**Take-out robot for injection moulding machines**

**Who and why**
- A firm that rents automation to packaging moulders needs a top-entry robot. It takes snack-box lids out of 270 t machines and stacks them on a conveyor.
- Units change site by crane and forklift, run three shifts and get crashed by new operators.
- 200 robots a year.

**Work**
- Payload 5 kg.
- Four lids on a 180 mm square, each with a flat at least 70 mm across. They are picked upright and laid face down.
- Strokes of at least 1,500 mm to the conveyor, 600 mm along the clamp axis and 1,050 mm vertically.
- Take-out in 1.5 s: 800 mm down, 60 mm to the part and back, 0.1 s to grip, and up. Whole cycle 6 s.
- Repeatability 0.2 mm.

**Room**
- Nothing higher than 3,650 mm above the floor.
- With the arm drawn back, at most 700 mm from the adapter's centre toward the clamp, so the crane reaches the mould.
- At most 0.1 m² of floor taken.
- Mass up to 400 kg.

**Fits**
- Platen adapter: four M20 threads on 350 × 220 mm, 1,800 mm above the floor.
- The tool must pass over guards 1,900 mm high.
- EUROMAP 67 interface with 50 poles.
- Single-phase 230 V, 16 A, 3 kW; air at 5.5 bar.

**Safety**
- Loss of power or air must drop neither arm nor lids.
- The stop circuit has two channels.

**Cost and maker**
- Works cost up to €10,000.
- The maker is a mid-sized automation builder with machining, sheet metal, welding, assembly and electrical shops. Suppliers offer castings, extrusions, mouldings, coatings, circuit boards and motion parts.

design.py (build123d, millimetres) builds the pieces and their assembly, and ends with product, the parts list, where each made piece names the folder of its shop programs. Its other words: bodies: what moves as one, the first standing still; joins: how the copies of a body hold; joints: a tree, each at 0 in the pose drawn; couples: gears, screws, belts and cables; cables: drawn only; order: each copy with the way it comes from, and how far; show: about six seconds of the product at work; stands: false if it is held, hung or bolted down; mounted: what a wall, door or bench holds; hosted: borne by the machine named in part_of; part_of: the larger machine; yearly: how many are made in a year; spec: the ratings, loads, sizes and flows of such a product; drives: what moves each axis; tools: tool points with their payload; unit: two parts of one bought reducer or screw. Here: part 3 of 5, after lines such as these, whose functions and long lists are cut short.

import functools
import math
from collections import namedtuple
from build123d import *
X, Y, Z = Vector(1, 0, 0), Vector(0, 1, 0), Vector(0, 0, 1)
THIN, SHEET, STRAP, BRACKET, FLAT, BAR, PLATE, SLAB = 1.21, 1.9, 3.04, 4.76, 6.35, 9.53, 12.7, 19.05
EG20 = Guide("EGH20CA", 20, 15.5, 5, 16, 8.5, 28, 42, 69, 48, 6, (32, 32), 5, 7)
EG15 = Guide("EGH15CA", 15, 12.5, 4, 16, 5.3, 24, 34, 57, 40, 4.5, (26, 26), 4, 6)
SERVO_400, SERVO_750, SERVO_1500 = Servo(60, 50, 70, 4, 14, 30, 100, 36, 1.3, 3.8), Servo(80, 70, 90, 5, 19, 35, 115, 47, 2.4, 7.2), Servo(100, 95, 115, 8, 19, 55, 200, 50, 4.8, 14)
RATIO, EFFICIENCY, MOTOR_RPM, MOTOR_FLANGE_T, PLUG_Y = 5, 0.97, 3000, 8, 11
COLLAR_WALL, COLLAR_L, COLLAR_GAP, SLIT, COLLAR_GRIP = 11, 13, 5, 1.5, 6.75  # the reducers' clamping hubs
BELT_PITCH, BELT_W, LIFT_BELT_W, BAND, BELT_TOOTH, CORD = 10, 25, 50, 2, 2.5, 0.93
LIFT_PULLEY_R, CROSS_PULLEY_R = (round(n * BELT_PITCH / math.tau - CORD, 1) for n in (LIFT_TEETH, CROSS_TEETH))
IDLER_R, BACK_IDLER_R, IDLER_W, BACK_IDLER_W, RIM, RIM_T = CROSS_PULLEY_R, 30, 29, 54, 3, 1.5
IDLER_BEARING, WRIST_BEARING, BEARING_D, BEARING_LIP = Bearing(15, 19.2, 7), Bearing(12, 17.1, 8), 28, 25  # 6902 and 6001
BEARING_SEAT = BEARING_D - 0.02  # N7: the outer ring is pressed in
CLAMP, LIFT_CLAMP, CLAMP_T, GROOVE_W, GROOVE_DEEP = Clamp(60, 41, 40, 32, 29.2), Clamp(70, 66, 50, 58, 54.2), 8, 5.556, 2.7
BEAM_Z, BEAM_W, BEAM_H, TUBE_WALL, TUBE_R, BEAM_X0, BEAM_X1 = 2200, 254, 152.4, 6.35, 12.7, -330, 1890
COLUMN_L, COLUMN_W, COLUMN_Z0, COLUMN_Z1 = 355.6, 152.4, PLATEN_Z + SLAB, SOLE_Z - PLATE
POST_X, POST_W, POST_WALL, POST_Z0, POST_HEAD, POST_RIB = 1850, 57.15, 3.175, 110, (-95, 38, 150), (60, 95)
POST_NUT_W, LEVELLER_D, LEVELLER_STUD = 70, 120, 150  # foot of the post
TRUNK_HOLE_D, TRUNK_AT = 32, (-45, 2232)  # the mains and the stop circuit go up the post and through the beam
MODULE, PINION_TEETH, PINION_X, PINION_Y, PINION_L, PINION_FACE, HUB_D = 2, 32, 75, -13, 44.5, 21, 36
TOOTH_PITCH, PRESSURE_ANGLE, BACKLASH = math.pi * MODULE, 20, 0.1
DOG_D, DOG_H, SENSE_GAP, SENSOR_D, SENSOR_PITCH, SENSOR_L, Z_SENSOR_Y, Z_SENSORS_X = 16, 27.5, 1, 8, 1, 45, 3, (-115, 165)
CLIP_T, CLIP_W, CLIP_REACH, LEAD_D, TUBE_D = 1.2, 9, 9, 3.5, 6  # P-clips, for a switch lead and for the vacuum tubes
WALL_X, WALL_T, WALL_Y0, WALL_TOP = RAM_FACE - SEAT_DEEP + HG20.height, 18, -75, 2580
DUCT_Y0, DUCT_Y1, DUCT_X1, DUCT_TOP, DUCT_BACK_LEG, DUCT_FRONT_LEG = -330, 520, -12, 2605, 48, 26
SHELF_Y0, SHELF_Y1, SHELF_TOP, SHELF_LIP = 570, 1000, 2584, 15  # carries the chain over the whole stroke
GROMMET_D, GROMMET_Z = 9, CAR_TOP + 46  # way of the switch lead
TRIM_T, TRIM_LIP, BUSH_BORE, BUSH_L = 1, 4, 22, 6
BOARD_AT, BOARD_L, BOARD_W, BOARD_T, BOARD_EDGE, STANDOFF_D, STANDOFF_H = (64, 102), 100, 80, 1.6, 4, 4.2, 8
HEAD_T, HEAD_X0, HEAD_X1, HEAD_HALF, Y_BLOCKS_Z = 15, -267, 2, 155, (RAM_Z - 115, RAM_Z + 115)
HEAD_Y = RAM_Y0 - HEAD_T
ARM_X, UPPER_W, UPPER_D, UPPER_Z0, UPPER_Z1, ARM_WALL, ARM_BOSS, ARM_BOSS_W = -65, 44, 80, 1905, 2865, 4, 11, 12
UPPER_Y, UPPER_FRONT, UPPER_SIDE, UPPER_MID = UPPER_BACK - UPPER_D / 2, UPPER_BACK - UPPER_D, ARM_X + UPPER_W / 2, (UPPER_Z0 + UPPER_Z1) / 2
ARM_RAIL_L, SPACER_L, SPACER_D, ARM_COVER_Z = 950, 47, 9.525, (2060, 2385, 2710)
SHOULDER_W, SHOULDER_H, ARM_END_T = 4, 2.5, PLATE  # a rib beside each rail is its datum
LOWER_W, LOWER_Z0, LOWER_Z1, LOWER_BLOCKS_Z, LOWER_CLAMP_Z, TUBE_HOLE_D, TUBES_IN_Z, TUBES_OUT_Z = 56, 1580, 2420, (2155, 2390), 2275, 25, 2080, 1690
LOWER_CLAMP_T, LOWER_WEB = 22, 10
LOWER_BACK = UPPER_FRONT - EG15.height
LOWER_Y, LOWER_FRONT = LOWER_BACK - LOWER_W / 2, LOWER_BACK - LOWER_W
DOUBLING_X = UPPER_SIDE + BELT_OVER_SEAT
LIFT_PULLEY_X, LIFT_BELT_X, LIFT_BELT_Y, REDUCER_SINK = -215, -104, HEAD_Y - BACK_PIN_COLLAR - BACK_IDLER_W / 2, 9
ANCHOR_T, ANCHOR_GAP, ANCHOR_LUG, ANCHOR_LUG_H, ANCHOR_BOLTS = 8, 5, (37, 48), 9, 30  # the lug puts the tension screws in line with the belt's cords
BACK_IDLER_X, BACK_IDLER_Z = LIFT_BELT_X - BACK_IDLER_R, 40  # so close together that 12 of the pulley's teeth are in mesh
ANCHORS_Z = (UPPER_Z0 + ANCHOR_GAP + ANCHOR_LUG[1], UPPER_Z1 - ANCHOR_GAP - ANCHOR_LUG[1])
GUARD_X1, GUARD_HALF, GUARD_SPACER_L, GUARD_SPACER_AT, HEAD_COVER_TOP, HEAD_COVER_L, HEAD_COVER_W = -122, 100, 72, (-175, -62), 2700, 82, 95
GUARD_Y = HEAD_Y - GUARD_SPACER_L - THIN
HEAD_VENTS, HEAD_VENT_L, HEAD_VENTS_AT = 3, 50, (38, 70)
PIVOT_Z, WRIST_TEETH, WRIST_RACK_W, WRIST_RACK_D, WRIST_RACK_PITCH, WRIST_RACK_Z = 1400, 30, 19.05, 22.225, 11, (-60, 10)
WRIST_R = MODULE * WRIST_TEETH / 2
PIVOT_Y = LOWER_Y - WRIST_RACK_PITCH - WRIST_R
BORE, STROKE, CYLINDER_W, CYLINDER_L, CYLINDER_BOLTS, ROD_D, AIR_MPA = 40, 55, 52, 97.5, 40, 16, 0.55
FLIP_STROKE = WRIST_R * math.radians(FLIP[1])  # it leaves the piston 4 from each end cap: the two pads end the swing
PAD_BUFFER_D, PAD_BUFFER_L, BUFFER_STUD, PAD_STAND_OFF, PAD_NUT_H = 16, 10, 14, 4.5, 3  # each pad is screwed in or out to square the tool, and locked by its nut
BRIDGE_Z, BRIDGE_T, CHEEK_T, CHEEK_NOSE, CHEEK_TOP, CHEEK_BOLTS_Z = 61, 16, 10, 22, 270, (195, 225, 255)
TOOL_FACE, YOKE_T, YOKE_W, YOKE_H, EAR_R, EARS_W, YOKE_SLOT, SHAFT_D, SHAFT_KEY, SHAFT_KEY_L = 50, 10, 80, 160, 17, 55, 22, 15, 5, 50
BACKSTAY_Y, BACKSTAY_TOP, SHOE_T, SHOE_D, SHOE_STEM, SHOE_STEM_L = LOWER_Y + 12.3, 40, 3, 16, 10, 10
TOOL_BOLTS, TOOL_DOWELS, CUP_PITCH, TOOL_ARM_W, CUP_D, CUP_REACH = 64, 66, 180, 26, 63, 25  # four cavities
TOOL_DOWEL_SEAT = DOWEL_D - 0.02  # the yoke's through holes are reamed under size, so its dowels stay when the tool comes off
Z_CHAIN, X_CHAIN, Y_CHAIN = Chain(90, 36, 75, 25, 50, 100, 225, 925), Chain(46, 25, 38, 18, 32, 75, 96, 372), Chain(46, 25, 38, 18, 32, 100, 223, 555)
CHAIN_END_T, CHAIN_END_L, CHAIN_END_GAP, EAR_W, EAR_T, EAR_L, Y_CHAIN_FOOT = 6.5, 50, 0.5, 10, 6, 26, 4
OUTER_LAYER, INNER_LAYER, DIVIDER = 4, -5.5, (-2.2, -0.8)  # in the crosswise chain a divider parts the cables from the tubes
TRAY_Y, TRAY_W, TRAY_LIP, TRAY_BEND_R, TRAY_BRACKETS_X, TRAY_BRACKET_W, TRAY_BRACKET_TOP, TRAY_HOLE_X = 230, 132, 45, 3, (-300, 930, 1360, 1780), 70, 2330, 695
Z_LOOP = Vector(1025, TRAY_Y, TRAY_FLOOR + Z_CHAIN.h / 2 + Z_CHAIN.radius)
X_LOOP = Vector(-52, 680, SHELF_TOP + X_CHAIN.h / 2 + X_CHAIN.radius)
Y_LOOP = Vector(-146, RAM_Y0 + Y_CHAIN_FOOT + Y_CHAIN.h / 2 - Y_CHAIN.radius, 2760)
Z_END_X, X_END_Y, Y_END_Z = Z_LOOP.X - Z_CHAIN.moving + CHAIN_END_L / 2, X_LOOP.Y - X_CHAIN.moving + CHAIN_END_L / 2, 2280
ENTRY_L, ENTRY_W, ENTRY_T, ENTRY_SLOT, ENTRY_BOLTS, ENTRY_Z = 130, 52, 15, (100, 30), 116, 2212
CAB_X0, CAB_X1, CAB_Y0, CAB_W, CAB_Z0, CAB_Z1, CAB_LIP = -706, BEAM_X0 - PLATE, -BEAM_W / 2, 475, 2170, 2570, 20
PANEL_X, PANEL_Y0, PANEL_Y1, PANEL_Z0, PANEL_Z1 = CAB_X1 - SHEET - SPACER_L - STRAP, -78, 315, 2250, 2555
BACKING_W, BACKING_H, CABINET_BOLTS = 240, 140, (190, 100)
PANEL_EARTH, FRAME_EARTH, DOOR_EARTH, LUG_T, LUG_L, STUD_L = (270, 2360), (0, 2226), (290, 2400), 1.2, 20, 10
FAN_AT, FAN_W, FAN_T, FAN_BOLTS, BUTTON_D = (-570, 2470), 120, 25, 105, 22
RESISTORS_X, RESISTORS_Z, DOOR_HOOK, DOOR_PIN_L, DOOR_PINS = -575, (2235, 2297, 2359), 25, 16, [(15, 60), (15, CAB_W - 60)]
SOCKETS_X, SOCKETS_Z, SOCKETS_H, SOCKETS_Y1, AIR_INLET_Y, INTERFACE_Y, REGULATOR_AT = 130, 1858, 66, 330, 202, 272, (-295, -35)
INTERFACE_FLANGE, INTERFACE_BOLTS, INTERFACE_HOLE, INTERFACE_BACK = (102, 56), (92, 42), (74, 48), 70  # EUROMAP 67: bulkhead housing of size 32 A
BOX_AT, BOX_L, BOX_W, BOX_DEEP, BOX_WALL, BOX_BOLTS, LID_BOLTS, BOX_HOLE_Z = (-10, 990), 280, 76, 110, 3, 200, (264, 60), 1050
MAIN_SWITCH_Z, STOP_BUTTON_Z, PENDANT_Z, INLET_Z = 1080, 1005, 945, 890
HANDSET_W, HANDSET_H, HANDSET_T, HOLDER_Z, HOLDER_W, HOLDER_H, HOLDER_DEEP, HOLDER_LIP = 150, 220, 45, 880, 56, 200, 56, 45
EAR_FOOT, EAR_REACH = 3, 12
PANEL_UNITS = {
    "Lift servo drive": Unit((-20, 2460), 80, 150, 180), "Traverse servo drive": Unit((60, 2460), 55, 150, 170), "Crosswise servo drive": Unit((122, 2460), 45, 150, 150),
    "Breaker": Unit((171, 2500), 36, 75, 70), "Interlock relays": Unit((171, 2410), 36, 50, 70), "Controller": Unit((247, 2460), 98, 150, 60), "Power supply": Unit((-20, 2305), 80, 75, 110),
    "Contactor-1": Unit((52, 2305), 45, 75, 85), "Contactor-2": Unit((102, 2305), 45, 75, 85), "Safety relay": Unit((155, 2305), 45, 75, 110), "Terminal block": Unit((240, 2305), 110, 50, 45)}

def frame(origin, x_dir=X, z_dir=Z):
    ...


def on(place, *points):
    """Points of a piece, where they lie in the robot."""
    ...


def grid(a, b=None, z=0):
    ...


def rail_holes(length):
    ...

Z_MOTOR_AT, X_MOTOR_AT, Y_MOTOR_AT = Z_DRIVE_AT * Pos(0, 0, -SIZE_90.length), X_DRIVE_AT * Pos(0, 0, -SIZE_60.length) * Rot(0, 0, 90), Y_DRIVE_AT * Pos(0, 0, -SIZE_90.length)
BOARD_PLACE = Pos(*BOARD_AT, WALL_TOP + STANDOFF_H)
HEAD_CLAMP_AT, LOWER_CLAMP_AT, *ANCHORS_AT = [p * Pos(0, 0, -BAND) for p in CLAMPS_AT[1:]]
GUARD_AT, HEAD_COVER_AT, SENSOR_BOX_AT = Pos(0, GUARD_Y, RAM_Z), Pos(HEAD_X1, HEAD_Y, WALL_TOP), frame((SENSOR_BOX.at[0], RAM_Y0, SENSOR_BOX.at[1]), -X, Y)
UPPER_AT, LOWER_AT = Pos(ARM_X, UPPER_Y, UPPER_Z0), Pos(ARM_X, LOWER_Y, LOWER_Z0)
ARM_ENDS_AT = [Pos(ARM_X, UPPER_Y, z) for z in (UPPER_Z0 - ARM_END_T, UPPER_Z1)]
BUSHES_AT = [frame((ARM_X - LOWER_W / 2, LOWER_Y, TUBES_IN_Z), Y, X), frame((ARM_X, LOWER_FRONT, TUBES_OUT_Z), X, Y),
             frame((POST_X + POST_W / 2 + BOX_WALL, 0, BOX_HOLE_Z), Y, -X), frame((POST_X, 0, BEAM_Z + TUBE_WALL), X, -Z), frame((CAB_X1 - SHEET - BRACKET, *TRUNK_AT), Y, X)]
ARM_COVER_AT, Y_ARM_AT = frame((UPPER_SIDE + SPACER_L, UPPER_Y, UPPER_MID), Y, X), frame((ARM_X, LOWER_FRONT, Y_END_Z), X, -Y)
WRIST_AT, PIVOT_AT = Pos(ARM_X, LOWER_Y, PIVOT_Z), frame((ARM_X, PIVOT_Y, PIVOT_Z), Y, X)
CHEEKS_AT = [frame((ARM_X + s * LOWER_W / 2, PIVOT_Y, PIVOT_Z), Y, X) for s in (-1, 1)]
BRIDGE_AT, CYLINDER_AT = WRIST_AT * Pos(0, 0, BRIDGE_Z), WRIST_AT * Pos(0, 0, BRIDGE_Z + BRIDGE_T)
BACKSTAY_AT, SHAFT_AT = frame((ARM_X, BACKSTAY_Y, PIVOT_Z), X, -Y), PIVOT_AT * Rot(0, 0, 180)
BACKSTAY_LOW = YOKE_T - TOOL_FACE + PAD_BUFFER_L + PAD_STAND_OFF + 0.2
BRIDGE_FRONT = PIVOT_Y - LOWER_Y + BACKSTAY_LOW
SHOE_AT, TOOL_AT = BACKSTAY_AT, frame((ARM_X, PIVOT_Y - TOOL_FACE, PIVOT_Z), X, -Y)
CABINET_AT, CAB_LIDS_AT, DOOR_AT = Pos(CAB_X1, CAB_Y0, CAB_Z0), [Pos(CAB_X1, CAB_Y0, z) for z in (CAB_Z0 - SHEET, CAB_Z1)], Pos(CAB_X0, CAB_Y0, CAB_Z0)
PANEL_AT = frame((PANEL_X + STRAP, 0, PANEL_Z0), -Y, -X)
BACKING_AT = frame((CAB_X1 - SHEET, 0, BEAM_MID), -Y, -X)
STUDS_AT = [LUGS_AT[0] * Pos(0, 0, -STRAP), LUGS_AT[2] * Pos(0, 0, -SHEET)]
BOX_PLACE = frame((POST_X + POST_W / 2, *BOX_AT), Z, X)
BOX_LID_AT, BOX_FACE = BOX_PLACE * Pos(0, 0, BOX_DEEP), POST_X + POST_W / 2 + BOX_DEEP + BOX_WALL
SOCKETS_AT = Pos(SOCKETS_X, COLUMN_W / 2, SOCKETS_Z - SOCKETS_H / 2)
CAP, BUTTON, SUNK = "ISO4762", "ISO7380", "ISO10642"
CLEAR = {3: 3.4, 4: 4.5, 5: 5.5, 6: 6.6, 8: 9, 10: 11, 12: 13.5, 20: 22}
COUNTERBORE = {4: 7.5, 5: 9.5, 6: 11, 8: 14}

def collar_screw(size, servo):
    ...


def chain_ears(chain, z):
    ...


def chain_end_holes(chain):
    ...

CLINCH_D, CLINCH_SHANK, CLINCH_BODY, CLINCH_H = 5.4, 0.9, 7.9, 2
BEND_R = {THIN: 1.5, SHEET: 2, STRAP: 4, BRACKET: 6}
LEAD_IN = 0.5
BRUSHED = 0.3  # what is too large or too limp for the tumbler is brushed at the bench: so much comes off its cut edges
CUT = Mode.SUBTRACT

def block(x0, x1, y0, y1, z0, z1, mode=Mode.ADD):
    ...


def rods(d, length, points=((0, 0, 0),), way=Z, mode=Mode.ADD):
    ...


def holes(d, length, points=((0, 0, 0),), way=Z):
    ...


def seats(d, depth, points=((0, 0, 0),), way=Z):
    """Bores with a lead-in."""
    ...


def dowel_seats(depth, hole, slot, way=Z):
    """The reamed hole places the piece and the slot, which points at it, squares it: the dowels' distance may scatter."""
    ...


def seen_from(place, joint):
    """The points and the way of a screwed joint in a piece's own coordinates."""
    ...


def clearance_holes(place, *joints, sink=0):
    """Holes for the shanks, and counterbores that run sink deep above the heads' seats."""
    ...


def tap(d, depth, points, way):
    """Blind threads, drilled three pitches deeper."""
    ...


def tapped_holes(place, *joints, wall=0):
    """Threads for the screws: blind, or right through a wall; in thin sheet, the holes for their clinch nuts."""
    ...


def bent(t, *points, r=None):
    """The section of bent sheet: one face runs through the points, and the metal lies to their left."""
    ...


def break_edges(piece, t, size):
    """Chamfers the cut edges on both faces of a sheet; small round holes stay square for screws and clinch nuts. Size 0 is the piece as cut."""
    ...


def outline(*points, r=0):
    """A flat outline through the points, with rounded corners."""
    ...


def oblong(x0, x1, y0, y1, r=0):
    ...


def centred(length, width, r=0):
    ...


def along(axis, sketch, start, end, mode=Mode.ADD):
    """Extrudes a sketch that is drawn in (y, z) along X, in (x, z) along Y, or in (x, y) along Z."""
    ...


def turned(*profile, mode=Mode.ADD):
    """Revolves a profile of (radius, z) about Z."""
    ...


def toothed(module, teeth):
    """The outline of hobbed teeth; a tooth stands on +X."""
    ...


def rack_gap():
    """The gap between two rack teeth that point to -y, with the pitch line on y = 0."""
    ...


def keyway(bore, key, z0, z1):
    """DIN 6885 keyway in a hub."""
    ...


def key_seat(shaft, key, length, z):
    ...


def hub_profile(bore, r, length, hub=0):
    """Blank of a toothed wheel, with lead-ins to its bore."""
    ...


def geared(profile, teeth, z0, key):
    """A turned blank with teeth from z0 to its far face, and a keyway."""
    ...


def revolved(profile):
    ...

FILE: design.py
def make_head_clamp_block():
    depth = HEAD_Y - HEAD_CLAMP_AT.position.Y
    with BuildPart() as holder:
        along(Z, centred(CLAMP.l, CLAMP.w, 2), -depth, 0)
        tapped_holes(HEAD_CLAMP_AT, "head clamp")
        clearance_holes(HEAD_CLAMP_AT, "head clamp block", sink=depth)
    return holder.part


def make_lift_guard(edge=BRUSHED):
    back, side, half, bend = HEAD_Y - GUARD_Y, HEAD_X0 - THIN, GUARD_HALF, BEND_R[THIN] + THIN
    with BuildPart() as guard:
        along(Z, bent(THIN, (side, back + HEAD_T), (side, 0), (GUARD_X1, 0)), -half + bend + 1, half - bend - 1)
        along(X, bent(THIN, (back - 1, half), (0, half), (0, -half), (back - 1, -half)), side + bend + 1, GUARD_X1)
        clearance_holes(GUARD_AT, "guard", "guard spacer")
        break_edges(guard, THIN, edge)
    return guard.part


def make_head_cover():
    top, bend = HEAD_COVER_TOP - WALL_TOP, BEND_R[THIN] + THIN + 1
    with BuildPart() as cover:
        along(Y, bent(THIN, (THIN, 0), (THIN, top), (-HEAD_COVER_W, top)), 0, HEAD_COVER_L - bend)
        along(Z, bent(THIN, (THIN, 0), (THIN, HEAD_COVER_L), (-HEAD_COVER_W, HEAD_COVER_L)), DUCT_TOP + 5 - WALL_TOP, top - bend)
        along(X, Pos(*HEAD_VENTS_AT) * Rot(0, 0, 90) * vent_slots(HEAD_VENTS, HEAD_VENT_L), 0, THIN, CUT)
        clearance_holes(HEAD_COVER_AT, "head cover")
    return cover.part


# Arm

def arm_section(w, d):
    """A box with a rib in the middle of each wall, for rails, clamps and end screws."""
    with BuildSketch() as section:
        RectangleRounded(w, d, 2)
        with BuildSketch(mode=CUT) as void:
            Rectangle(w - 2 * ARM_WALL, d - 2 * ARM_WALL)
            with Locations(*[(s * w / 2, 0) for s in (-1, 1)]):
                Rectangle(2 * ARM_BOSS, ARM_BOSS_W, mode=CUT)
            with Locations(*[(0, s * d / 2) for s in (-1, 1)]):
                Rectangle(ARM_BOSS_W, 2 * ARM_BOSS, mode=CUT)
            fillet(void.vertices(), 1.5)
    return section.sketch


RAIL_SEATS = [(s, guide.rail_w / 2) for s, guide in ((1, EG20), (-1, EG15))]  # the side of the upper stage, and half the seat's width


def upper_section(stock=0):
    """The box with a shoulder beside each rail; stock: what the extrusion has on its seats and shoulders before they are milled."""
    with BuildSketch() as section:
        add(arm_section(UPPER_W, UPPER_D))
        for s, half in RAIL_SEATS:
            face = s * UPPER_D / 2
            add(oblong(-half - SHOULDER_W, stock - half, *sorted((face, face + s * SHOULDER_H))))
            if stock:
                add(oblong(-half, half, *sorted((face, face + s * stock))))
    return section.sketch


def make_upper_stage():
    with BuildPart() as stage:
        along(Z, upper_section(), 0, UPPER_Z1 - UPPER_Z0)
        tapped_holes(UPPER_AT, "lift rail", "lower rail", "bottom slider", "top slider", "arm cover", wall=ARM_BOSS)
        tapped_holes(UPPER_AT, "bottom end", "top end")
    return stage.part


def make_arm_end():
    """It meets the buffers on the head, takes the belts' tension screws, and would catch the lower stage."""
    x0, x1, back = LIFT_BELT_X - ANCHOR_T - 1 - ARM_X, UPPER_W / 2 + SPACER_L, HEAD_Y - UPPER_Y - 2
    place = ARM_ENDS_AT[1]
    with BuildPart() as end:
        along(Z, outline((x0, back), (x0, -2), (-UPPER_W / 2, -20), (-UPPER_W / 2, -UPPER_D / 2 - 20), (UPPER_W / 2, -UPPER_D / 2 - 20), (x1, -UPPER_D / 2), (x1, back), r=4), 0, ARM_END_T)
        clearance_holes(place, "top end", "top jack", "top anchor")
        tapped_holes(place, "arm cover ends")
    return end.part


def make_belt_anchor():
    with BuildPart() as anchor:
        along(Z, oblong(-LIFT_CLAMP.l / 2, ANCHOR_LUG[1], -LIFT_CLAMP.w / 2, LIFT_CLAMP.w / 2, 2), -ANCHOR_T, ANCHOR_LUG_H)
        block(-LIFT_CLAMP.l / 2, ANCHOR_LUG[0], -LIFT_CLAMP.w / 2, LIFT_CLAMP.w / 2, 0, ANCHOR_LUG_H, CUT)
        tapped_holes(ANCHORS_AT[1], "top belt clamp", wall=ANCHOR_T)
        tapped_holes(ANCHORS_AT[1], "top anchor", wall=ANCHOR_LUG[1] - ANCHOR_LUG[0])
    return anchor.part


def make_arm_cover(edge=BRUSHED):
    half = (UPPER_Z1 - UPPER_Z0) / 2 + ARM_END_T
    with BuildPart() as cover:
        along(Z, oblong(-UPPER_D / 2, UPPER_D / 2, -half, half, 4), 0, THIN)
        clearance_holes(ARM_COVER_AT, "arm cover", "arm cover ends")
        break_edges(cover, THIN, edge)
    return cover.part


ACCESS_D, ACCESS_HOLES = 8.5, [p - Y * LOWER_W for p in seen_from(LOWER_AT, "lower blocks")[0]]  # the driver reaches the block screws


def make_lower_stage():
    with BuildPart() as stage:
        along(Z, arm_section(LOWER_W, LOWER_W), 0, LOWER_Z1 - LOWER_Z0)
        chamfer(stage.faces().filter_by(Plane.XY).edges(), BRUSHED)
        clearance_holes(LOWER_AT, "lower blocks")
        seats(ACCESS_D, ARM_WALL, ACCESS_HOLES, Y)
        tapped_holes(LOWER_AT, "lower clamp block", "lift chain arm", "left cheek", "right cheek", wall=ARM_BOSS)
        holes(TUBE_HOLE_D, ARM_BOSS, [(-LOWER_W / 2, 0, TUBES_IN_Z - LOWER_Z0)], X)  # ways of the tubes
        holes(TUBE_HOLE_D, ARM_BOSS, [(0, -LOWER_W / 2, TUBES_OUT_Z - LOWER_Z0)], Y)
    return stage.part


def make_lower_clamp_block():
    side, reach, t = ARM_X + LOWER_W / 2 - DOUBLING_X, LOWER_Y - 12 - LOWER_CLAMP_AT.position.Y, -LOWER_CLAMP_T
    with BuildPart() as holder:
        along(X, outline((-CLAMP.w / 2, 0), (-CLAMP.w / 2, t), (side, t), (side, reach), (side + LOWER_WEB, reach), (side + LOWER_WEB, t), (CLAMP.w / 2, t), (CLAMP.w / 2, 0)), -CLAMP.l / 2, CLAMP.l / 2)
        tapped_holes(LOWER_CLAMP_AT, "lower clamp")
        clearance_holes(LOWER_CLAMP_AT, "lower clamp block")
    return holder.part


def make_lift_chain_arm():
    with BuildPart() as arm:
        along(Z, oblong(Y_LOOP.X - ARM_X - 28, LOWER_W / 2 - 4, -35, 65, 6), 0, STRAP)
        clearance_holes(Y_ARM_AT, "lift chain arm", "lift chain end")
    return arm.part


# Wrist and tool

def cheek(side):
    """side: -1 left, 1 right. The bearing goes in from the inside and stops on a lip."""
    name, place = ("left", CHEEKS_AT[0]) if side < 0 else ("right", CHEEKS_AT[1])
    back, front = LOWER_BACK - PIVOT_Y, LOWER_FRONT - PIVOT_Y
    with BuildPart() as plate:
        along(Z, outline((-CHEEK_NOSE, -CHEEK_NOSE), (back, -CHEEK_NOSE), (back, CHEEK_TOP), (front, CHEEK_TOP), (front, 125), (-CHEEK_NOSE, 85), r=12), 0, side * CHEEK_T)
        along(Z, Pos(LOWER_Y - PIVOT_Y, 128) * oblong(-12, 12, -28, 28, 11), 0, side * CHEEK_T, CUT)
        seats(BEARING_SEAT, WRIST_BEARING.w, way=side * Z)
        holes(BEARING_LIP, CHEEK_T, way=side * Z)
        clearance_holes(place, f"{name} cheek", f"{name} bridge", f"{name} backstay")
        tapped_holes(place, f"{name} tube clip", wall=CHEEK_T)
    return plate.part


def make_left_cheek():
    return cheek(-1)


def make_right_cheek():
    return cheek(1)


def make_bridge():
    with BuildPart() as bridge:
        along(Z, oblong(-LOWER_W / 2, LOWER_W / 2, BRIDGE_FRONT, LOWER_W / 2, 1), 0, BRIDGE_T)
        holes(ROD_D + 2, BRIDGE_T)
        tapped_holes(BRIDGE_AT, "cylinder", wall=BRIDGE_T)
        tapped_holes(BRIDGE_AT, "left bridge", "right bridge")
        tap(6, BUFFER_STUD - PAD_NUT_H + 1, [(0, BRIDGE_FRONT, BRIDGE_T / 2)], Y)
    return bridge.part

def make_backstay():
    t = LOWER_BACK - BACKSTAY_Y
    with BuildPart() as stay:
        along(Z, oblong(-LOWER_W / 2, LOWER_W / 2, BACKSTAY_LOW, BACKSTAY_TOP, 1), -t, 0)
        seats(SHOE_STEM, t, way=-Z)
        tapped_holes(BACKSTAY_AT, "left backstay", "right backstay")
        tap(6, BUFFER_STUD - PAD_NUT_H + 1, [(0, BACKSTAY_LOW, -t / 2)], Y)
    return stay.part


SHOE_PROFILE = [(0, -SHOE_STEM_L), (SHOE_STEM / 2 - LEAD_IN, -SHOE_STEM_L), (SHOE_STEM / 2 + 0.02, LEAD_IN - SHOE_STEM_L), (SHOE_STEM / 2 + 0.02, 0), (SHOE_D / 2, 0), (SHOE_D / 2, SHOE_T - LEAD_IN), (SHOE_D / 2 - LEAD_IN, SHOE_T), (0, SHOE_T)]


def make_rack_shoe():
    return revolved(SHOE_PROFILE)


WRIST_GAPS = range(-9, 2)


def make_wrist_rack():
    tip, (low, high) = -WRIST_RACK_PITCH - MODULE, WRIST_RACK_Z
    with BuildPart() as rack:
        along(Z, oblong(-WRIST_RACK_W / 2, WRIST_RACK_W / 2, tip, tip + WRIST_RACK_D), low, high)
        extrude([frame((-WRIST_RACK_W / 2, -WRIST_RACK_PITCH, k * TOOTH_PITCH), -Z, X) * rack_gap().face() for k in WRIST_GAPS], WRIST_RACK_W, dir=X, mode=CUT)
        clearance_holes(WRIST_AT, "wrist rack")
    return rack.part


WRIST_PINION_L = YOKE_SLOT - 0.2
WRIST_PINION_PROFILE = hub_profile(SHAFT_D, WRIST_R + MODULE, WRIST_PINION_L)


def make_wrist_pinion():
    return geared(WRIST_PINION_PROFILE, toothed(MODULE, WRIST_TEETH), 0, SHAFT_KEY)


SHAFT_END, CENTRE_DEEP, JOURNAL_R = LOWER_W / 2 + WRIST_BEARING.w + LEAD_IN, 2.5, (WRIST_BEARING.bore + 0.01) / 2  # journals m5
SHAFT_HALF = [(SHAFT_D / 2 - 0.015, LOWER_W / 2 - 0.3), (SHAFT_D / 2 - 0.315, LOWER_W / 2), (JOURNAL_R, LOWER_W / 2), (JOURNAL_R, SHAFT_END - LEAD_IN), (JOURNAL_R - LEAD_IN, SHAFT_END),
              (CENTRE_DEEP * math.tan(math.radians(30)), SHAFT_END), (0, SHAFT_END - CENTRE_DEEP)]
SHAFT_PROFILE = [(r, -z) for r, z in SHAFT_HALF[::-1]] + SHAFT_HALF


def make_flip_shaft():
    with BuildPart() as shaft:
        turned(*SHAFT_PROFILE)
        key_seat(SHAFT_D, SHAFT_KEY, SHAFT_KEY_L, 0)
    return shaft.part


def make_flip_yoke():
    inside = TOOL_FACE - YOKE_T
    with BuildPart() as yoke:
        with BuildSketch(Plane.XY.offset(-EARS_W / 2)):
            with BuildLine():
                Polyline((0, EAR_R), (inside, EAR_R), (inside, -EAR_R), (0, -EAR_R))
                ThreePointArc((0, -EAR_R), (-EAR_R, 0), (0, EAR_R))
            make_face()
        extrude(amount=EARS_W)
        block(-EAR_R, inside, -EAR_R, EAR_R, -YOKE_SLOT / 2, YOKE_SLOT / 2, CUT)
        along(X, oblong(-YOKE_H / 2, YOKE_H / 2, -YOKE_W / 2, YOKE_W / 2, 8), inside, TOOL_FACE)
        seats(SHAFT_D, EARS_W, [(0, 0, EARS_W / 2)], -Z)
        keyway(SHAFT_D, SHAFT_KEY, -EARS_W / 2, EARS_W / 2)
        holes(5, EAR_R, [(0, 0, (YOKE_SLOT + EARS_W) / 4)], -Y)  # M5 for the set screw
        tapped_holes(SHAFT_AT, "tool", wall=YOKE_T)
        seats(TOOL_DOWEL_SEAT, YOKE_T, [(TOOL_FACE, 0, s * TOOL_DOWELS / 2) for s in (-1, 1)], -X)
    return yoke.part


TOOL_PINS = [(s * TOOL_DOWELS / 2, 0, 0) for s in (-1, 1)]  # two dowels in the yoke: a changed tool comes back to its place


def make_tool_plate():
    with BuildPart() as plate:
        with BuildSketch() as spider:
            Rectangle(YOKE_W + 4, YOKE_W + 4)
            for turn in (45, -45):
                SlotCenterToCenter(CUP_PITCH * math.sqrt(2), TOOL_ARM_W, rotation=turn)
            fillet(spider.vertices().filter_by(lambda v: math.hypot(v.X, v.Y) < CUP_PITCH / 2), 10)
            Circle(20, mode=CUT)
        extrude(amount=BRACKET)
        holes(10.5, BRACKET, grid(CUP_PITCH))
        clearance_holes(TOOL_AT, "tool")
        dowel_seats(BRACKET, *TOOL_PINS)
    return plate.part


# Cabinet

CAB_D, CAB_H = CAB_X1 - CAB_X0, CAB_Z1 - CAB_Z0


def vent_slots(count, length, pitch=10, w=5):
    with BuildSketch() as slots:
        with GridLocations(1, pitch, 1, count):
            SlotOverall(length, w)
    return slots.sketch


def make_cabinet(edge=BRUSHED):
    with BuildPart() as cabinet:
        along(Z, bent(SHEET, (-CAB_D, CAB_LIP), (-CAB_D, 0), (0, 0), (0, CAB_W), (-CAB_D, CAB_W), (-CAB_D, CAB_W - CAB_LIP)), 0, CAB_H)
        along(X, Pos(TRAY_Y - CAB_Y0, ENTRY_Z - CAB_Z0) * oblong(-ENTRY_SLOT[0] / 2, ENTRY_SLOT[0] / 2, -ENTRY_SLOT[1] / 2, ENTRY_SLOT[1] / 2, 5), -SHEET, 0, CUT)
        along(Y, Pos(FAN_AT[0] - CAB_X1, FAN_AT[1] - CAB_Z0) * vent_slots(9, 90), CAB_W - SHEET, CAB_W, CUT)
        holes(TUBE_HOLE_D, SHEET, on(CABINET_AT.inverse(), (CAB_X1, *TRUNK_AT)), -X)
        clearance_holes(CABINET_AT, "cabinet", "earth", "fan")
        tapped_holes(CABINET_AT, "panel", "door", "cabinet entry", "resistors", wall=SHEET)
        break_edges(cabinet, SHEET, edge)
    return cabinet.part


def make_backing_plate():
    """Spreads the cabinet's screws over its thin wall."""
    with BuildPart() as plate:
        along(Z, centred(BACKING_W, BACKING_H, 10), 0, BRACKET)
        clearance_holes(BACKING_AT, "cabinet", "earth")
        holes(TUBE_HOLE_D, BRACKET, on(BACKING_AT.inverse(), (CAB_X1 - SHEET, *TRUNK_AT)))
    return plate.part


LID_HOLES = [(x - CAB_D, y, 0) for x, y in DOOR_PINS]  # for the door's pins; in the floor they are drains


def make_cabinet_lid(edge=BRUSHED):
    with BuildPart() as lid:
        along(Z, oblong(-CAB_D, 0, 0, CAB_W, BEND_R[SHEET] + SHEET), 0, SHEET)
        holes(5, SHEET, LID_HOLES)
        break_edges(lid, SHEET, edge)
    return lid.part


def make_door(edge=BRUSHED):
    """Its top flange hooks over two pins, so it stays hanging when its screws are out."""
    high = CAB_H + 2 * SHEET + BEND_R[SHEET]
    with BuildPart() as door:
        along(Y, bent(SHEET, (DOOR_HOOK, high), (-SHEET, high), (-SHEET, -SHEET)), 0, CAB_W)
        holes(7, SHEET, [(x, y, high) for x, y in DOOR_PINS], -Z)
        for y in (CAB_W / 4, CAB_W / 2, 3 * CAB_W / 4):
            along(X, Pos(y, 80) * vent_slots(7, 80), -SHEET, 0, CUT)
        clearance_holes(DOOR_AT, "door")
        holes(5, SHEET, on(DOOR_AT.inverse(), STUDS_AT[1].position), X)  # for the earth stud
        break_edges(door, SHEET, edge)
    return door.part


def make_panel():
    with BuildPart() as panel:
        along(Z, oblong(-PANEL_Y1, -PANEL_Y0, 0, PANEL_Z1 - PANEL_Z0, 4), 0, STRAP)
        clearance_holes(PANEL_AT, "panel")
        tapped_holes(PANEL_AT, *PANEL_UNITS, wall=STRAP)
        holes(5, STRAP, on(PANEL_AT.inverse(), STUDS_AT[0].position))  # for the earth stud
    return panel.part


def make_socket_bracket():
    face = lambda y: (0, y - COLUMN_W / 2, SOCKETS_H / 2)
    with BuildPart() as bracket:
        along(Z, bent(BRACKET, (-80, 0), (0, 0), (0, SOCKETS_Y1 - COLUMN_W / 2)), 0, SOCKETS_H)
        holes(BUTTON_D + 0.5, BRACKET, [face(AIR_INLET_Y)], -X)
        along(X, Pos(face(INTERFACE_Y)[1:]) * centred(*INTERFACE_HOLE, 3), -BRACKET, 0, CUT)
        clearance_holes(SOCKETS_AT, "socket bracket")
        tapped_holes(SOCKETS_AT, "interface socket", wall=BRACKET)
    return bracket.part


# Bought parts, drawn to their catalogue sizes

HEAD_D = {CAP: {3: 5.5, 4: 7, 5: 8.5, 6: 10, 8: 13, 12: 18, 20: 30}, BUTTON: {4: 7.6, 5: 9.5, 6: 10.5, 8: 14}}
HEX_KEY = {CAP: {3: 2.5, 4: 3, 5: 4, 6: 5, 8: 6, 12: 10, 20: 17}, BUTTON: {4: 2.5, 5: 3, 6: 4, 8: 5}, SUNK: {5: 3, 8: 5}}


def hexagon(flats):
    with BuildSketch() as sketch:
        RegularPolygon(flats / 2, 6, major_radius=False)
    return sketch.sketch


@functools.cache
def make_screw(standard, d, length):
    if standard == CAP:
        r, top = HEAD_D[CAP][d] / 2, d
        head = [(d / 2, 0), (r, 0), (r, 0.9 * d), (r - 0.08 * d, top)]
    elif standard == BUTTON:
        r, top = HEAD_D[BUTTON][d] / 2, 0.55 * d
        head = [(d / 2, 0), (r, 0), (r, 0.15 * top), (0.9 * r, 0.4 * top), (0.42 * r, top)]
    else:
        top, head = 0, [(d / 2, -0.62 * d), (1.12 * d, 0)]
    with BuildPart() as screw:
        turned((0, -length), (d / 2 - 0.5, -length), (d / 2, 0.5 - length), *head, (0, top))
        along(Z, hexagon(HEX_KEY[standard][d]), top - (0.55 if standard == CAP else 0.33) * d, top, CUT)
    return screw.part


def make_nut(d, flats, height):
    with BuildPart() as nut:
        along(Z, hexagon(flats), 0, height)
        holes(d, height)
    return nut.part


def make_ring(bore, d, length):
    with BuildPart() as ring:
        rods(d, length)
        if bore:
            holes(bore, length)
    return ring.part


def make_set_screw():
    return revolved([(0, -8), (1.9, -8), (2.5, -7.4), (2.5, 0), (0, 0)])


def make_key(size, length):
    with BuildPart() as key:
        with BuildSketch(Plane.YZ):
            SlotOverall(length, size, rotation=90)
        extrude(amount=size)
    return key.part


def make_rail(guide, length):
    w, h = guide.rail_w / 2, guide.rail_h
    flank = [(w, 0), (w, 0.35 * h), (w - 2, 0.5 * h), (w - 2, 0.65 * h), (w, 0.8 * h), (w, h - 1), (w - 1, h)]
    with BuildPart() as rail:
        along(X, outline(*flank, *[(-y, z) for y, z in flank[::-1]]), -length / 2, length / 2)
        holes(guide.bolt + 0.8, h, rail_holes(length))
        holes(COUNTERBORE[guide.bolt], guide.sink, [(x, 0, h) for x, _, _ in rail_holes(length)], -Z)
    return rail.part


def make_guide_block(guide):
    w, r, h = guide.block_w / 2, guide.rail_w / 2 + 0.05, guide.rail_h
    flank = [(r, 0), (r, 0.35 * h), (r - 1.9, 0.5 * h), (r - 1.9, 0.65 * h), (r, 0.8 * h), (r, h + 0.05)]
    with BuildPart() as runner:
        block(-guide.body_l / 2, guide.body_l / 2, -w, w, guide.gap, guide.height)
        block(-guide.block_l / 2, guide.block_l / 2, 0.5 - w, w - 0.5, guide.gap, guide.height - 1)  # end caps with wipers
        along(X, outline(*flank, *[(-y, z) for y, z in flank[::-1]]), -guide.block_l, guide.block_l, CUT)
        holes(guide.screw, guide.deep, grid(*guide.pitch, z=guide.height), -Z)
    return runner.part


def make_servo(servo):
    """Flange on z = 0, shaft toward +z, plugs toward +x; encoder, and brake if any, in the rear cap."""
    w, corners, cap = servo.flange / 2, grid(servo.circle / math.sqrt(2)), 0.22 * servo.length
    with BuildPart() as motor:
        with BuildSketch(Plane.XY.offset(cap - servo.length)):
            RectangleRounded(2 * w, 2 * w, 4)
            with Locations(*grid(2 * w)):
                RectangleRounded(*[2 * (w - corners[-1][0] + servo.bolt + 1)] * 2, 5, mode=CUT)
        extrude(amount=servo.length - cap - MOTOR_FLANGE_T)
        along(Z, oblong(-w, w, -w, w, 6), -MOTOR_FLANGE_T, 0)
        rods(servo.pilot, 3)
        rods(1.8 * w, cap, [(0, 0, -servo.length)])
        for y in (-PLUG_Y, PLUG_Y):
            block(0.6 * w, w + 12, y - 8, y + 8, cap - servo.length - 6, cap - servo.length + 14)
        holes(CLEAR[servo.bolt], MOTOR_FLANGE_T, corners, -Z)
        holes(servo.shaft + 0.2, servo.length - 8, [(0, 0, 3)], -Z)
        holes(servo.rotor + 1, servo.length - cap - 24, [(0, 0, -16)], -Z)
    return motor.part


def make_rotor(servo):
    with BuildPart() as rotor:
        rods(servo.shaft, servo.reach + servo.length - 12, [(0, 0, servo.reach)], -Z)
        rods(servo.rotor, 0.78 * servo.length - 25, [(0, 0, -16.5)], -Z)
    return rotor.part


def make_reducer(size, servo):
    """Output face on z = 0, with the motor's adapter at the far end."""
    w = max(size.body, servo.flange) / 2
    with BuildPart() as case:
        rods(size.body, size.length, way=-Z)
        rods(size.pilot - 0.03, size.spigot)
        along(Z, oblong(-w, w, -w, w, 6), -size.length, 0.35 * size.length - size.length)
        holes(size.shaft + 8.2, size.length + size.spigot, [(0, 0, size.spigot)], -Z)
        holes(0.6 * size.body + 1, 21, [(0, 0, -14.5)], -Z)
        holes(servo.pilot + 0.05, 4, [(0, 0, -size.length)])
        holes(servo.shaft + 2 * COLLAR_WALL + 5, COLLAR_GAP + COLLAR_L + 1, [(0, 0, -size.length)])
        holes(10, w + 1, collar_screw(size, servo), Y)  # the key reaches the hub's screw
        holes(size.bolt, 2 * size.bolt, grid(size.circle / math.sqrt(2)), -Z)
        holes(servo.bolt, 3 * servo.bolt, grid(servo.circle / math.sqrt(2), z=-size.length))
    return case.part


def key_middle(size):
    return (size.shoulder + size.reach) / 2


def make_reducer_output(size):
    with BuildPart() as output:
        rods(size.shaft - 0.02, size.reach)
        rods(size.shaft + 8, size.shoulder + 15, [(0, 0, -15)])
        rods(0.6 * size.body, 20, [(0, 0, -15)], -Z)  # planet carrier
        holes(size.shaft / 2 + 0.2, 15.1, [(0, 0, -35)])
        key_seat(size.shaft, size.key, size.key_l, key_middle(size))
        holes(size.end, 2.5 * size.end, [(0, 0, size.reach)], -Z)
    return output.part


def make_reducer_input(size, servo):
    low, screw = COLLAR_GAP - size.length, collar_screw(size, servo)
    with BuildPart() as hub:
        rods(size.shaft + 8, size.length - COLLAR_GAP - 36, [(0, 0, low)])
        rods(size.shaft / 2, 16, [(0, 0, -36)])  # sun wheel
        rods(servo.shaft + 2 * COLLAR_WALL, COLLAR_L, [(0, 0, low)])
        holes(servo.shaft, servo.reach, [(0, 0, 1 - size.length)])
        block(0, servo.shaft + COLLAR_WALL, -SLIT / 2, SLIT / 2, low, low + COLLAR_L + 8, CUT)
        holes(5, 20, screw, -Y)
        holes(CLEAR[5], COLLAR_GRIP, screw, Y)
        holes(9, 20, [Vector(screw[0]) + Y * COLLAR_GRIP], Y)
    return hub.part


def make_closed_belt(centres):
    with BuildPart() as belt:
        with BuildSketch():
            SlotCenterToCenter(centres, 2 * (IDLER_R + BAND))
            SlotCenterToCenter(centres, 2 * IDLER_R, mode=CUT)
        extrude(amount=BELT_W / 2, both=True)
    return belt.part


def make_lift_belt():
    half = (ANCHORS_Z[1] - ANCHORS_Z[0] + LIFT_CLAMP.l) / 2
    middles = sorted(s * (half - (k + 0.5) * BELT_PITCH) for s in (-1, 1) for k in range(int(half // BELT_PITCH)))
    teeth = [(x, middle + y) for middle in middles for x, y in ((BAND, -2.65), (BAND + BELT_TOOTH, -1.75), (BAND + BELT_TOOTH, 1.75), (BAND, 2.65))]
    with BuildPart() as belt:
        along(Z, outline((0, -half), (BAND, -half), *teeth, (BAND, half), (0, half)), -LIFT_BELT_W / 2, LIFT_BELT_W / 2)
    return belt.part


def make_lift_loop():
    run, apart, end = BACK_IDLER_X - LIFT_PULLEY_X, LIFT_PULLEY_R + BAND + BACK_IDLER_R, -22
    slope = math.degrees(math.asin(apart / math.hypot(run, BACK_IDLER_Z)) - math.atan2(BACK_IDLER_Z, run))
    polar = lambda r, angle: Vector(r, 0).rotate(Axis.Z, angle)
    with BuildPart() as loop:
        with BuildSketch():
            with BuildLine():
                for r in (LIFT_PULLEY_R, LIFT_PULLEY_R + BAND):
                    ThreePointArc(polar(r, 90 - slope), (-r, 0), polar(r, slope - 90))
                    for s in (-1, 1):
                        idler = CenterArc((run, s * BACK_IDLER_Z), apart - r, -s * (90 + slope), s * (90 + slope + end))
                        Line(polar(r, s * (90 - slope)), idler @ 0)
                for s in (-1, 1):
                    Line(*[Vector(run, s * BACK_IDLER_Z) + polar(r, s * end) for r in (BACK_IDLER_R, BACK_IDLER_R + BAND)])
            make_face()
        extrude(amount=LIFT_BELT_W / 2, both=True)
    return loop.part


def make_chain(c, foot=0, divider=None):
    def band(inner, outer, past=0):
        with BuildSketch() as side:
            with BuildLine():
                for r in (c.radius + inner, c.radius + outer):
                    Line((-c.fixed - past, -r), (0, -r))
                    ThreePointArc((0, -r), (r, 0), (0, r))
                    Line((0, r), (-c.moving - past, r))
                for x, s in ((-c.fixed - past, -1), (-c.moving - past, 1)):
                    Line((x, s * (c.radius + inner)), (x, s * (c.radius + outer)))
            make_face()
        return side.sketch

    def link(s):
        turn = min(max(s / c.radius, 0), math.pi)
        return Rot(0, -math.degrees(turn), 0) * Pos(s - turn * c.radius, 0, -c.radius)

    marks = [k * c.pitch for k in range(-int((c.fixed - EAR_L - 8) / c.pitch), int((math.pi * c.radius + c.moving - 15) / c.pitch) + 1)]
    ears_z = foot + c.h / 2 - c.radius - EAR_T if foot else -c.radius - c.h / 2
    with BuildPart() as chain:
        along(Y, band(-c.h / 2, c.h / 2), -c.w / 2, c.w / 2)
        for s in (-1, 1):
            block(-c.fixed, EAR_L - c.fixed, s * c.inner_w / 2, s * (c.w / 2 + EAR_W), ears_z, ears_z + EAR_T)
        along(Y, band(-c.inner_h / 2, c.inner_h / 2, 1), -c.inner_w / 2, c.inner_w / 2, CUT)
        if divider:
            along(Y, band(*divider), -c.inner_w / 2, c.inner_w / 2)
        with Locations(*map(link, marks)):
            Box(0.4 * c.pitch, c.inner_w, c.h + 6, mode=CUT)
        with Locations(*[link(s) * Pos(0, 0, c.h / 2) for s in marks]):
            Box(3, c.w, 0.8 * c.h, mode=CUT)
        holes(CLEAR[4], EAR_T, chain_ears(c, ears_z))
    return chain.part


def make_chain_end(c):
    w, z = c.w / 2 + CHAIN_END_GAP, c.h / 2 + CHAIN_END_GAP
    with BuildPart() as end:
        block(-CHAIN_END_L / 2, CHAIN_END_L / 2, -w - 3, w + 3, 2 - c.h / 2, z + CHAIN_END_T)
        block(-CHAIN_END_L, CHAIN_END_L, -w, w, -c.h, z, CUT)
        holes(4, CHAIN_END_T, chain_end_holes(c), -Z)
    return end.part


def make_absorber(a):
    """The body's front face is on z = 0; plunger and cap are in one with it, at full length"""
    rod, top = a.d / 6, a.stroke + a.cap_l
    return revolved([(0, -a.length), (a.d / 2 - 1, -a.length), (a.d / 2, 1 - a.length), (a.d / 2, 0), (rod, 0), (rod, a.stroke), (a.cap_d / 2, a.stroke), (a.cap_d / 2, top - 1), (a.cap_d / 2 - 1, top), (0, top)])


def make_pad_buffer():
    r = PAD_BUFFER_D / 2
    return revolved([(0, -BUFFER_STUD), (3, -BUFFER_STUD), (3, 0), (r, 0), (r, PAD_BUFFER_L - 2), (r - 2, PAD_BUFFER_L), (0, PAD_BUFFER_L)])


def make_clip(d):
    """A P-clip: the screw's hole on the origin, the eye toward +x."""
    eye = (CLIP_REACH, -CLIP_W / 2, d / 2 + CLIP_T)
    with BuildPart() as clip:
        block(-CLIP_W / 2, CLIP_REACH, -CLIP_W / 2, CLIP_W / 2, 0, CLIP_T)
        rods(d + 2 * CLIP_T - 0.2, CLIP_W, [eye], Y)
        holes(d + 0.1, CLIP_W, [eye], Y)
        holes(CLEAR[4], CLIP_T)
    return clip.part


def make_grommet():
    r, lip = GROMMET_D / 2, 1.2
    return revolved([(2, -lip), (r + 1, -lip), (r + 1, 0), (r, 0), (r, THIN), (r + 1, THIN), (r + 1, THIN + lip), (2, THIN + lip)])


def make_bush():
    r = TUBE_HOLE_D / 2 + 0.02
    return revolved([(BUSH_BORE / 2, -1.5), (r + 1.5, -1.5), (r + 1.5, 0), (r, 0), (r, BUSH_L), (BUSH_BORE / 2, BUSH_L)])


def make_edge_trim(hole, t, start=None):
    """A U profile on the edge of a hole in sheet from z = 0 to t; start: where it ends on an open notch."""
    x0, x1, y0, y1, r = hole
    grown = lambda by: oblong(x0 - by, x1 + by, y0 - by, y1 + by, r + by)
    with BuildPart() as trim:
        along(Z, grown(TRIM_LIP), -TRIM_T, t + TRIM_T)
        along(Z, grown(TRIM_LIP + 1), 0, t, CUT)
        along(Z, grown(0), 0, t)
        along(Z, grown(-TRIM_T), -TRIM_T, t + TRIM_T, CUT)
        if start is not None:
            block(x0 - 10, x1 + 10, y0 - 10, start, -TRIM_T, t + TRIM_T, CUT)
    return trim.part


def make_clinch_nut():
    return revolved([(2, -CLINCH_SHANK), (CLINCH_D / 2, -CLINCH_SHANK), (CLINCH_D / 2, 0), (CLINCH_BODY / 2, 0), (CLINCH_BODY / 2, CLINCH_H), (2, CLINCH_H)])


def make_earth_lug():
    """Ring terminal M5 whose teeth bite through the coat, with its barrel along +x."""
    with BuildPart() as lug:
        rods(10, LUG_T)
        block(0, 9, -2.5, 2.5, 0, LUG_T)
        rods(5, LUG_L - 8, [(8, 0, 2.5)], X)
        holes(5.3, LUG_T)
    return lug.part


def make_proximity_switch():
    return revolved([(0, 0), (4, 0), (4, SENSOR_L - 3), (2.5, SENSOR_L), (0, SENSOR_L)])


def make_levelling_foot():
    with BuildPart() as foot:
        turned((0, 0), (LEVELLER_D / 2, 0), (LEVELLER_D / 2, 10), (34, 10), (18, 28), (18, 40), (10, 40), (10, LEVELLER_STUD), (0, LEVELLER_STUD))
        holes(CLEAR[10], 10, [(0, s * 46, 0) for s in (-1, 1)])  # for floor anchors
    return foot.part


def make_cylinder():
    """Compact cylinder, rod toward -z, with its two elbows and two reed switches on the front."""
    w = CYLINDER_W / 2
    with BuildPart() as barrel:
        along(Z, oblong(-w, w, -w, w, 3), 0, CYLINDER_L)
        holes(BORE + 0.1, CYLINDER_L - 18, [(0, 0, 12)])
        holes(ROD_D + 0.1, 12)
        holes(CLEAR[5], CYLINDER_L, grid(CYLINDER_BOLTS))
        holes(9, 7, grid(CYLINDER_BOLTS, z=CYLINDER_L), -Z)
        for x, z in ((-8, 12), (8, CYLINDER_L - 14)):
            rods(11, 14, [(x, -w, z)], -Y)
            rods(11, 16, [(x, -w - 10, z)])
            block(-2 * x - 2, -2 * x + 2, -w - 4, -w, z - 8, z + 12)
    return barrel.part


def make_piston():
    low, head = WRIST_RACK_Z[1], BRIDGE_Z + BRIDGE_T + 12.5 + (STROKE - FLIP_STROKE) / 2
    with BuildPart() as piston:
        rods(ROD_D, head - low, [(0, 0, low)])
        rods(BORE, 23.5, [(0, 0, head)])
        holes(8, 14, [(0, 0, low)])
    return piston.part


def make_suction_cup():
    r = CUP_D / 2
    with BuildPart() as cup:
        turned((1.5, -20), (4, -20), (4, -15), (5, -15), (5, 0), (8, 0), (8, 10), (14, 11), (16, 16), (r, CUP_REACH - 1.5), (r, CUP_REACH), (r - 2.5, CUP_REACH), (14, CUP_REACH - 5), (1.5, CUP_REACH - 5))
    return cup.part


def make_unit(u, ribs=0, sockets=0):
    with BuildPart() as unit:
        along(Z, oblong(-u.w / 2, u.w / 2, -u.l / 2, u.l / 2, 2), 0, u.h)
        along(Z, oblong(-min(u.w / 2, 15), min(u.w / 2, 15), -u.l / 2 - EAR_REACH, u.l / 2 + EAR_REACH, 2), 0, EAR_FOOT)
        holes(CLEAR[4], EAR_FOOT, [(0, s * (u.l + EAR_REACH) / 2, 0) for s in (-1, 1)])
        for k in range(ribs):
            block(u.w / 2 - 4 - 5 * k, u.w / 2 - 2 - 5 * k, -u.l / 2, u.l / 2, 8, 0.6 * u.h, CUT)
        for k in range(sockets):
            y = (k + 0.5) * u.l / sockets - u.l / 2
            block(-0.3 * u.w, 0.3 * u.w, y - 0.3 * u.l / sockets, y + 0.3 * u.l / sockets, u.h, u.h + 6)
    return unit.part


def make_fan():
    with BuildPart() as fan:
        along(Z, oblong(-FAN_W / 2, FAN_W / 2, -FAN_W / 2, FAN_W / 2, 6), 0, FAN_T)
        holes(FAN_W - 6, FAN_T)
        rods(42, FAN_T - 2)
        block(-FAN_W / 2, FAN_W / 2, -3, 3, 0, 3)
        with Locations(*[Rot(0, 0, 72 * k) * Pos(37, 0, 13) * Rot(30, 0, 0) for k in range(5)]):
            Box(36, 28, 1.5)
        holes(4, 12, grid(FAN_BOLTS))
    return fan.part


def make_panel_part(*front):
    """What goes through a 22 mm panel hole from outside, with the profile of its front."""
    return revolved([(0, -14), (BUTTON_D / 2, -14), (BUTTON_D / 2, 0), *front, (0, front[-1][1])])


def make_panel_back(length):
    """The nut and the contacts or terminals behind the panel."""
    with BuildPart() as back:
        rods(30, 14, way=-Z)
        block(-15, 15, -15, 15, -length, -14)
        holes(BUTTON_D, 13, way=-Z)
    return back.part


def make_interface_socket():
    """EUROMAP 67, 50 poles; its back is closed, with a gland that grips the cable."""
    with BuildPart() as socket:
        along(Z, centred(*INTERFACE_FLANGE, 4), 0, 4)
        along(Z, centred(82, 54, 4), 4, 28)
        along(Z, centred(72, 46, 3), 15 - INTERFACE_BACK, 0)
        along(Z, hexagon(27), -INTERFACE_BACK, 15 - INTERFACE_BACK)
        along(Z, centred(74, 46, 3), 16, 28, CUT)
        holes(CLEAR[4], 4, grid(*INTERFACE_BOLTS))
    return socket.part


def make_button_box():
    with BuildPart() as box:
        along(Z, centred(BOX_L, BOX_W, 6), 0, BOX_DEEP)
        along(Z, centred(BOX_L - 2 * BOX_WALL, BOX_W - 2 * BOX_WALL, 3), BOX_WALL, BOX_DEEP, CUT)
        rods(12, BOX_DEEP, grid(*LID_BOLTS))
        holes(4, 12, grid(*LID_BOLTS, BOX_DEEP), -Z)
        holes(TUBE_HOLE_D, BOX_WALL, on(BOX_PLACE.inverse(), BUSHES_AT[2].position), -Z)
        clearance_holes(BOX_PLACE, "button box")
    return box.part


def make_box_lid():
    with BuildPart() as lid:
        along(Z, centred(BOX_L, BOX_W, 6), 0, BOX_WALL)
        holes(BUTTON_D + 0.5, BOX_WALL, [(z - BOX_AT[1], 0, 0) for z in (MAIN_SWITCH_Z, STOP_BUTTON_Z, PENDANT_Z, INLET_Z)])
        clearance_holes(BOX_LID_AT, "box lid")
    return lid.part


def make_pendant():
    """The teach pendant's case, with its screen and keys."""
    with BuildPart() as pendant:
        along(Z, centred(HANDSET_W, HANDSET_H, 18), 0, HANDSET_T)
        along(Z, oblong(-60, 60, -25, 60, 3), HANDSET_T - 1.5, HANDSET_T, CUT)
        rods(14, 1.5, [(x, y, HANDSET_T) for x in (-50, -25, 0, 25, 50) for y in (-85, -65, -45)])
    return pendant.part


def make_cable_entry():
    with BuildPart() as entry:
        along(Z, oblong(-ENTRY_L / 2, ENTRY_L / 2, -ENTRY_W / 2, ENTRY_W / 2, 6), 0, ENTRY_T)
        along(Z, oblong(-ENTRY_SLOT[0] / 2 + 1, ENTRY_SLOT[0] / 2 - 1, -ENTRY_SLOT[1] / 2 + 1, ENTRY_SLOT[1] / 2 - 1, 4), 0, ENTRY_T, CUT)
        holes(CLEAR[4], ENTRY_T, [(s * ENTRY_BOLTS / 2, 0, 0) for s in (-1, 1)])
    return entry.part


def make_regulator():
    with BuildPart() as regulator:
        along(Z, oblong(-46, 46, -14, 14, 4), 0, 5)
        along(Z, oblong(-30, 30, -26, 26, 5), 0, 52)
        turned((0, 52), (22, 52), (22, 92), (14, 100), (4, 100), (4, 108), (0, 108))
        rods(16, 12, [(30, y, 36) for y in (-12, 12)], X)
        holes(CLEAR[5], 5, [(s * 38, 0, 0) for s in (-1, 1)])
    return regulator.part


# Wiring and air lines

BLACK, ORANGE, GREY, BLUE_TUBE, RED_WIRE, EARTH = "black rubber", "#d9661f rubber", "dark grey rubber", "#3d8fd6 plastic", "#c0281e rubber", "#9fb52a rubber"
DROP_Y, SUPPLY_X = -345, 190  # where the tubes go down to the lift chain, and the lane of the air supply under the hood
CABLES_Z, TUBES_Z = (X_LOOP.Z + X_CHAIN.radius + layer for layer in (OUTER_LAYER, INNER_LAYER))  # where they enter the crosswise chain
THIN_LAYER = -9  # in the traverse chain, the switch leads lie on the encoder cables
BOARD_SOCKETS = {"J1": (26, 30), "J2": (-36, -22), "J3": (-36, -9), "J4": (-36, 4), "J5": (-36, 17), "J6": (34, 14), "J7": (36, 2), "J8": (35, -10), "J9": (35, -22)}


def cable(d, finish, *legs):
    """A cable through the corners of its legs, (body, point, ...), bent at three diameters; a point's fourth number is a larger radius."""
    corners = [(leg[0], Vector(*tuple(p)[:3]), tuple(p)[3] if len(tuple(p)) > 3 else 3.2 * d) for leg in legs for p in leg[1:]]
    runs = [b[1] - a[1] for a, b in zip(corners, corners[1:])]
    stops = [(corners[0][0], corners[0][1], runs[0])]
    for (body, p, r), a, b in zip(corners[1:], runs, runs[1:]):
        reach = r * math.tan(math.radians(a.get_angle(b)) / 2)
        stops += [(body, p - a.normalized() * reach, a), (body, p + b.normalized() * reach, b)]
    stops.append((corners[-1][0], corners[-1][1], runs[-1]))
    kept = [s for s, before in zip(stops, [None, *stops]) if not before or (s[1] - before[1]).length > 0.5]
    return {"d": d, "finish": finish, "through": [[body, [round(v, 2) for v in p], [round(v, 4) for v in way.normalized()]] for body, p, way in kept]}


def terminal(name, across=0, up=0):
    """A point on the face of a unit in the cabinet."""
    u = PANEL_UNITS[name]
    return Vector(PANEL_X - u.h - 6, u.at[0] + across, u.at[1] + up)


def jumper(d, finish, a, b, x=-610):
    return cable(d, finish, ("frame", a, (x, a.Y, a.Z), (x, b.Y, b.Z), b))


def behind(place):
    """The terminals of a part in the button box."""
    return on(place, (0, 0, -BOX_WALL - 45))[0]


def up_the_post(d, finish, place, u, v, end, x):
    """From the button box up the post and along the beam to a terminal; u, v: its place in the bundle."""
    (y, z), low = TRUNK_AT, BOX_HOLE_Z + v
    return cable(d, finish, ("frame", behind(place) + Z * math.copysign(8, BOX_HOLE_Z - place.position.Z), (POST_X + POST_W / 2 + 25, u, low), (POST_X - 12 + v, u, low), (POST_X + v, u, low + 250), (POST_X + v, u, z + 12 + v),
                             (POST_X - 300, y + u, z + v), (x, y + u, z + v), (x, end.Y, end.Z), end))


def socket(name):
    x, y = BOARD_SOCKETS[name]
    return on(BOARD_PLACE, (x, y, BOARD_T))[0]


def to_board(name, z):
    return [(socket(name).X, socket(name).Y, z), socket(name)]


def out_of_cabinet(start, lane, layer=0):
    y, z = TRAY_Y + lane, ENTRY_Z + (6 if layer else -6)
    return ("frame", start, (-640, start.Y, start.Z), (-640, y, z), (BEAM_X0 + 40, y, z), (BEAM_X0 + 130, y, Z_LOOP.Z - Z_CHAIN.radius - layer))


def traverse_chain(lane, layer=0):
    y, r = TRAY_Y + lane, Z_CHAIN.radius + layer
    return [("frame", (Z_LOOP.X + r, y, Z_LOOP.Z - r, r), (Z_LOOP.X + r, y, Z_LOOP.Z + r, r)), ("carriage", (50, y, Z_LOOP.Z + r))]


def crosswise_chain(lane, layer):
    x, r = X_LOOP.X + lane, X_CHAIN.radius + layer
    return [("carriage", (x, X_END_Y - 45, X_LOOP.Z + r)), ("ram", (x, X_LOOP.Y + r, X_LOOP.Z + r, r), (x, X_LOOP.Y + r, X_LOOP.Z - r, r))]


def duct(lane, layer):
    x, z = X_LOOP.X + lane, DUCT_TOP - (20 if layer > 0 else 12)
    return ("ram", (x, SHELF_Y0, X_LOOP.Z - X_CHAIN.radius - layer), (x, DUCT_Y1 + 5, z))

def down_the_arm(lane, k):
    """Through the lift chain and the lower stage, to the front of the wrist."""
    x, r, (u, v) = Y_LOOP.X + lane, Y_CHAIN.radius, (7 * math.cos(k * math.tau / 5), 7 * math.sin(k * math.tau / 5))
    low = Y_LOOP.Z - Y_CHAIN.fixed - 30
    return [("ram", (x, DROP_Y, DUCT_TOP - 12), (x, DROP_Y, low), (x, Y_LOOP.Y + r, low), (x, Y_LOOP.Y + r, Y_LOOP.Z + r, r), (x, Y_LOOP.Y - r, Y_LOOP.Z + r, r)),
            ("lower stage", (x, Y_LOOP.Y - r, 2170), (x, LOWER_Y + u, TUBES_IN_Z + v), (ARM_X + v, LOWER_Y + u, TUBES_IN_Z + v), (ARM_X + v, LOWER_Y + u, TUBES_OUT_Z + u), (ARM_X + v, LOWER_FRONT - 30, TUBES_OUT_Z + u))]


def plug(place, servo, side):
    return on(place, (servo.flange / 2 + 12, PLUG_Y * side, 4 - 0.78 * servo.length))[0]


def motor_cables():
    """A power cable and an encoder cable for each servo; the lift's power cable carries the brake pair too."""
    for side, finish, up in ((-1, ORANGE, -50), (1, GREY, 50)):
        d, lane = {-1: (8, -32), 1: (6, 17)}[side]
        end = plug(Z_MOTOR_AT, SERVO_750, side) + Vector(0, -6, 10)
        yield cable(d, finish, out_of_cabinet(terminal("Traverse servo drive", 0, up), lane), *traverse_chain(lane),
                    ("carriage", (90 + 8 * side, TRAY_Y + lane + 25, 2641), (end.X + 12, 100, 2641), (end.X, end.Y, 2641), end))
        d, lane, x_lane = {-1: (7, -23, -4.5), 1: (6, 24, 3)}[side]
        end, z = plug(X_MOTOR_AT, SERVO_400, side), X_LOOP.Z - X_CHAIN.radius - OUTER_LAYER
        yield cable(d, finish, out_of_cabinet(terminal("Crosswise servo drive", 0, up), lane), *traverse_chain(lane), ("carriage", (50, TRAY_Y + lane, CABLES_Z)), *crosswise_chain(x_lane, OUTER_LAYER),
                    ("ram", (X_LOOP.X + x_lane, SHELF_Y0 - 25 - 5 * side, z), (end.X, SHELF_Y0 - 25 - 5 * side, z), (end.X, end.Y, z + 5 * side), end))
        d, lane, x_lane = {-1: (9, -14, -13.5), 1: (6, 31, 10)}[side]
        end, z = plug(Y_MOTOR_AT, SERVO_1500, side), DUCT_TOP - 20
        yield cable(d, finish, out_of_cabinet(terminal("Lift servo drive", 0, up), lane), *traverse_chain(lane), ("carriage", (50, TRAY_Y + lane, CABLES_Z)), *crosswise_chain(x_lane, OUTER_LAYER), duct(x_lane, OUTER_LAYER),
                    ("ram", (X_LOOP.X + x_lane, -360, z), (end.X, -360, z), (end.X, end.Y, z + 10), end))
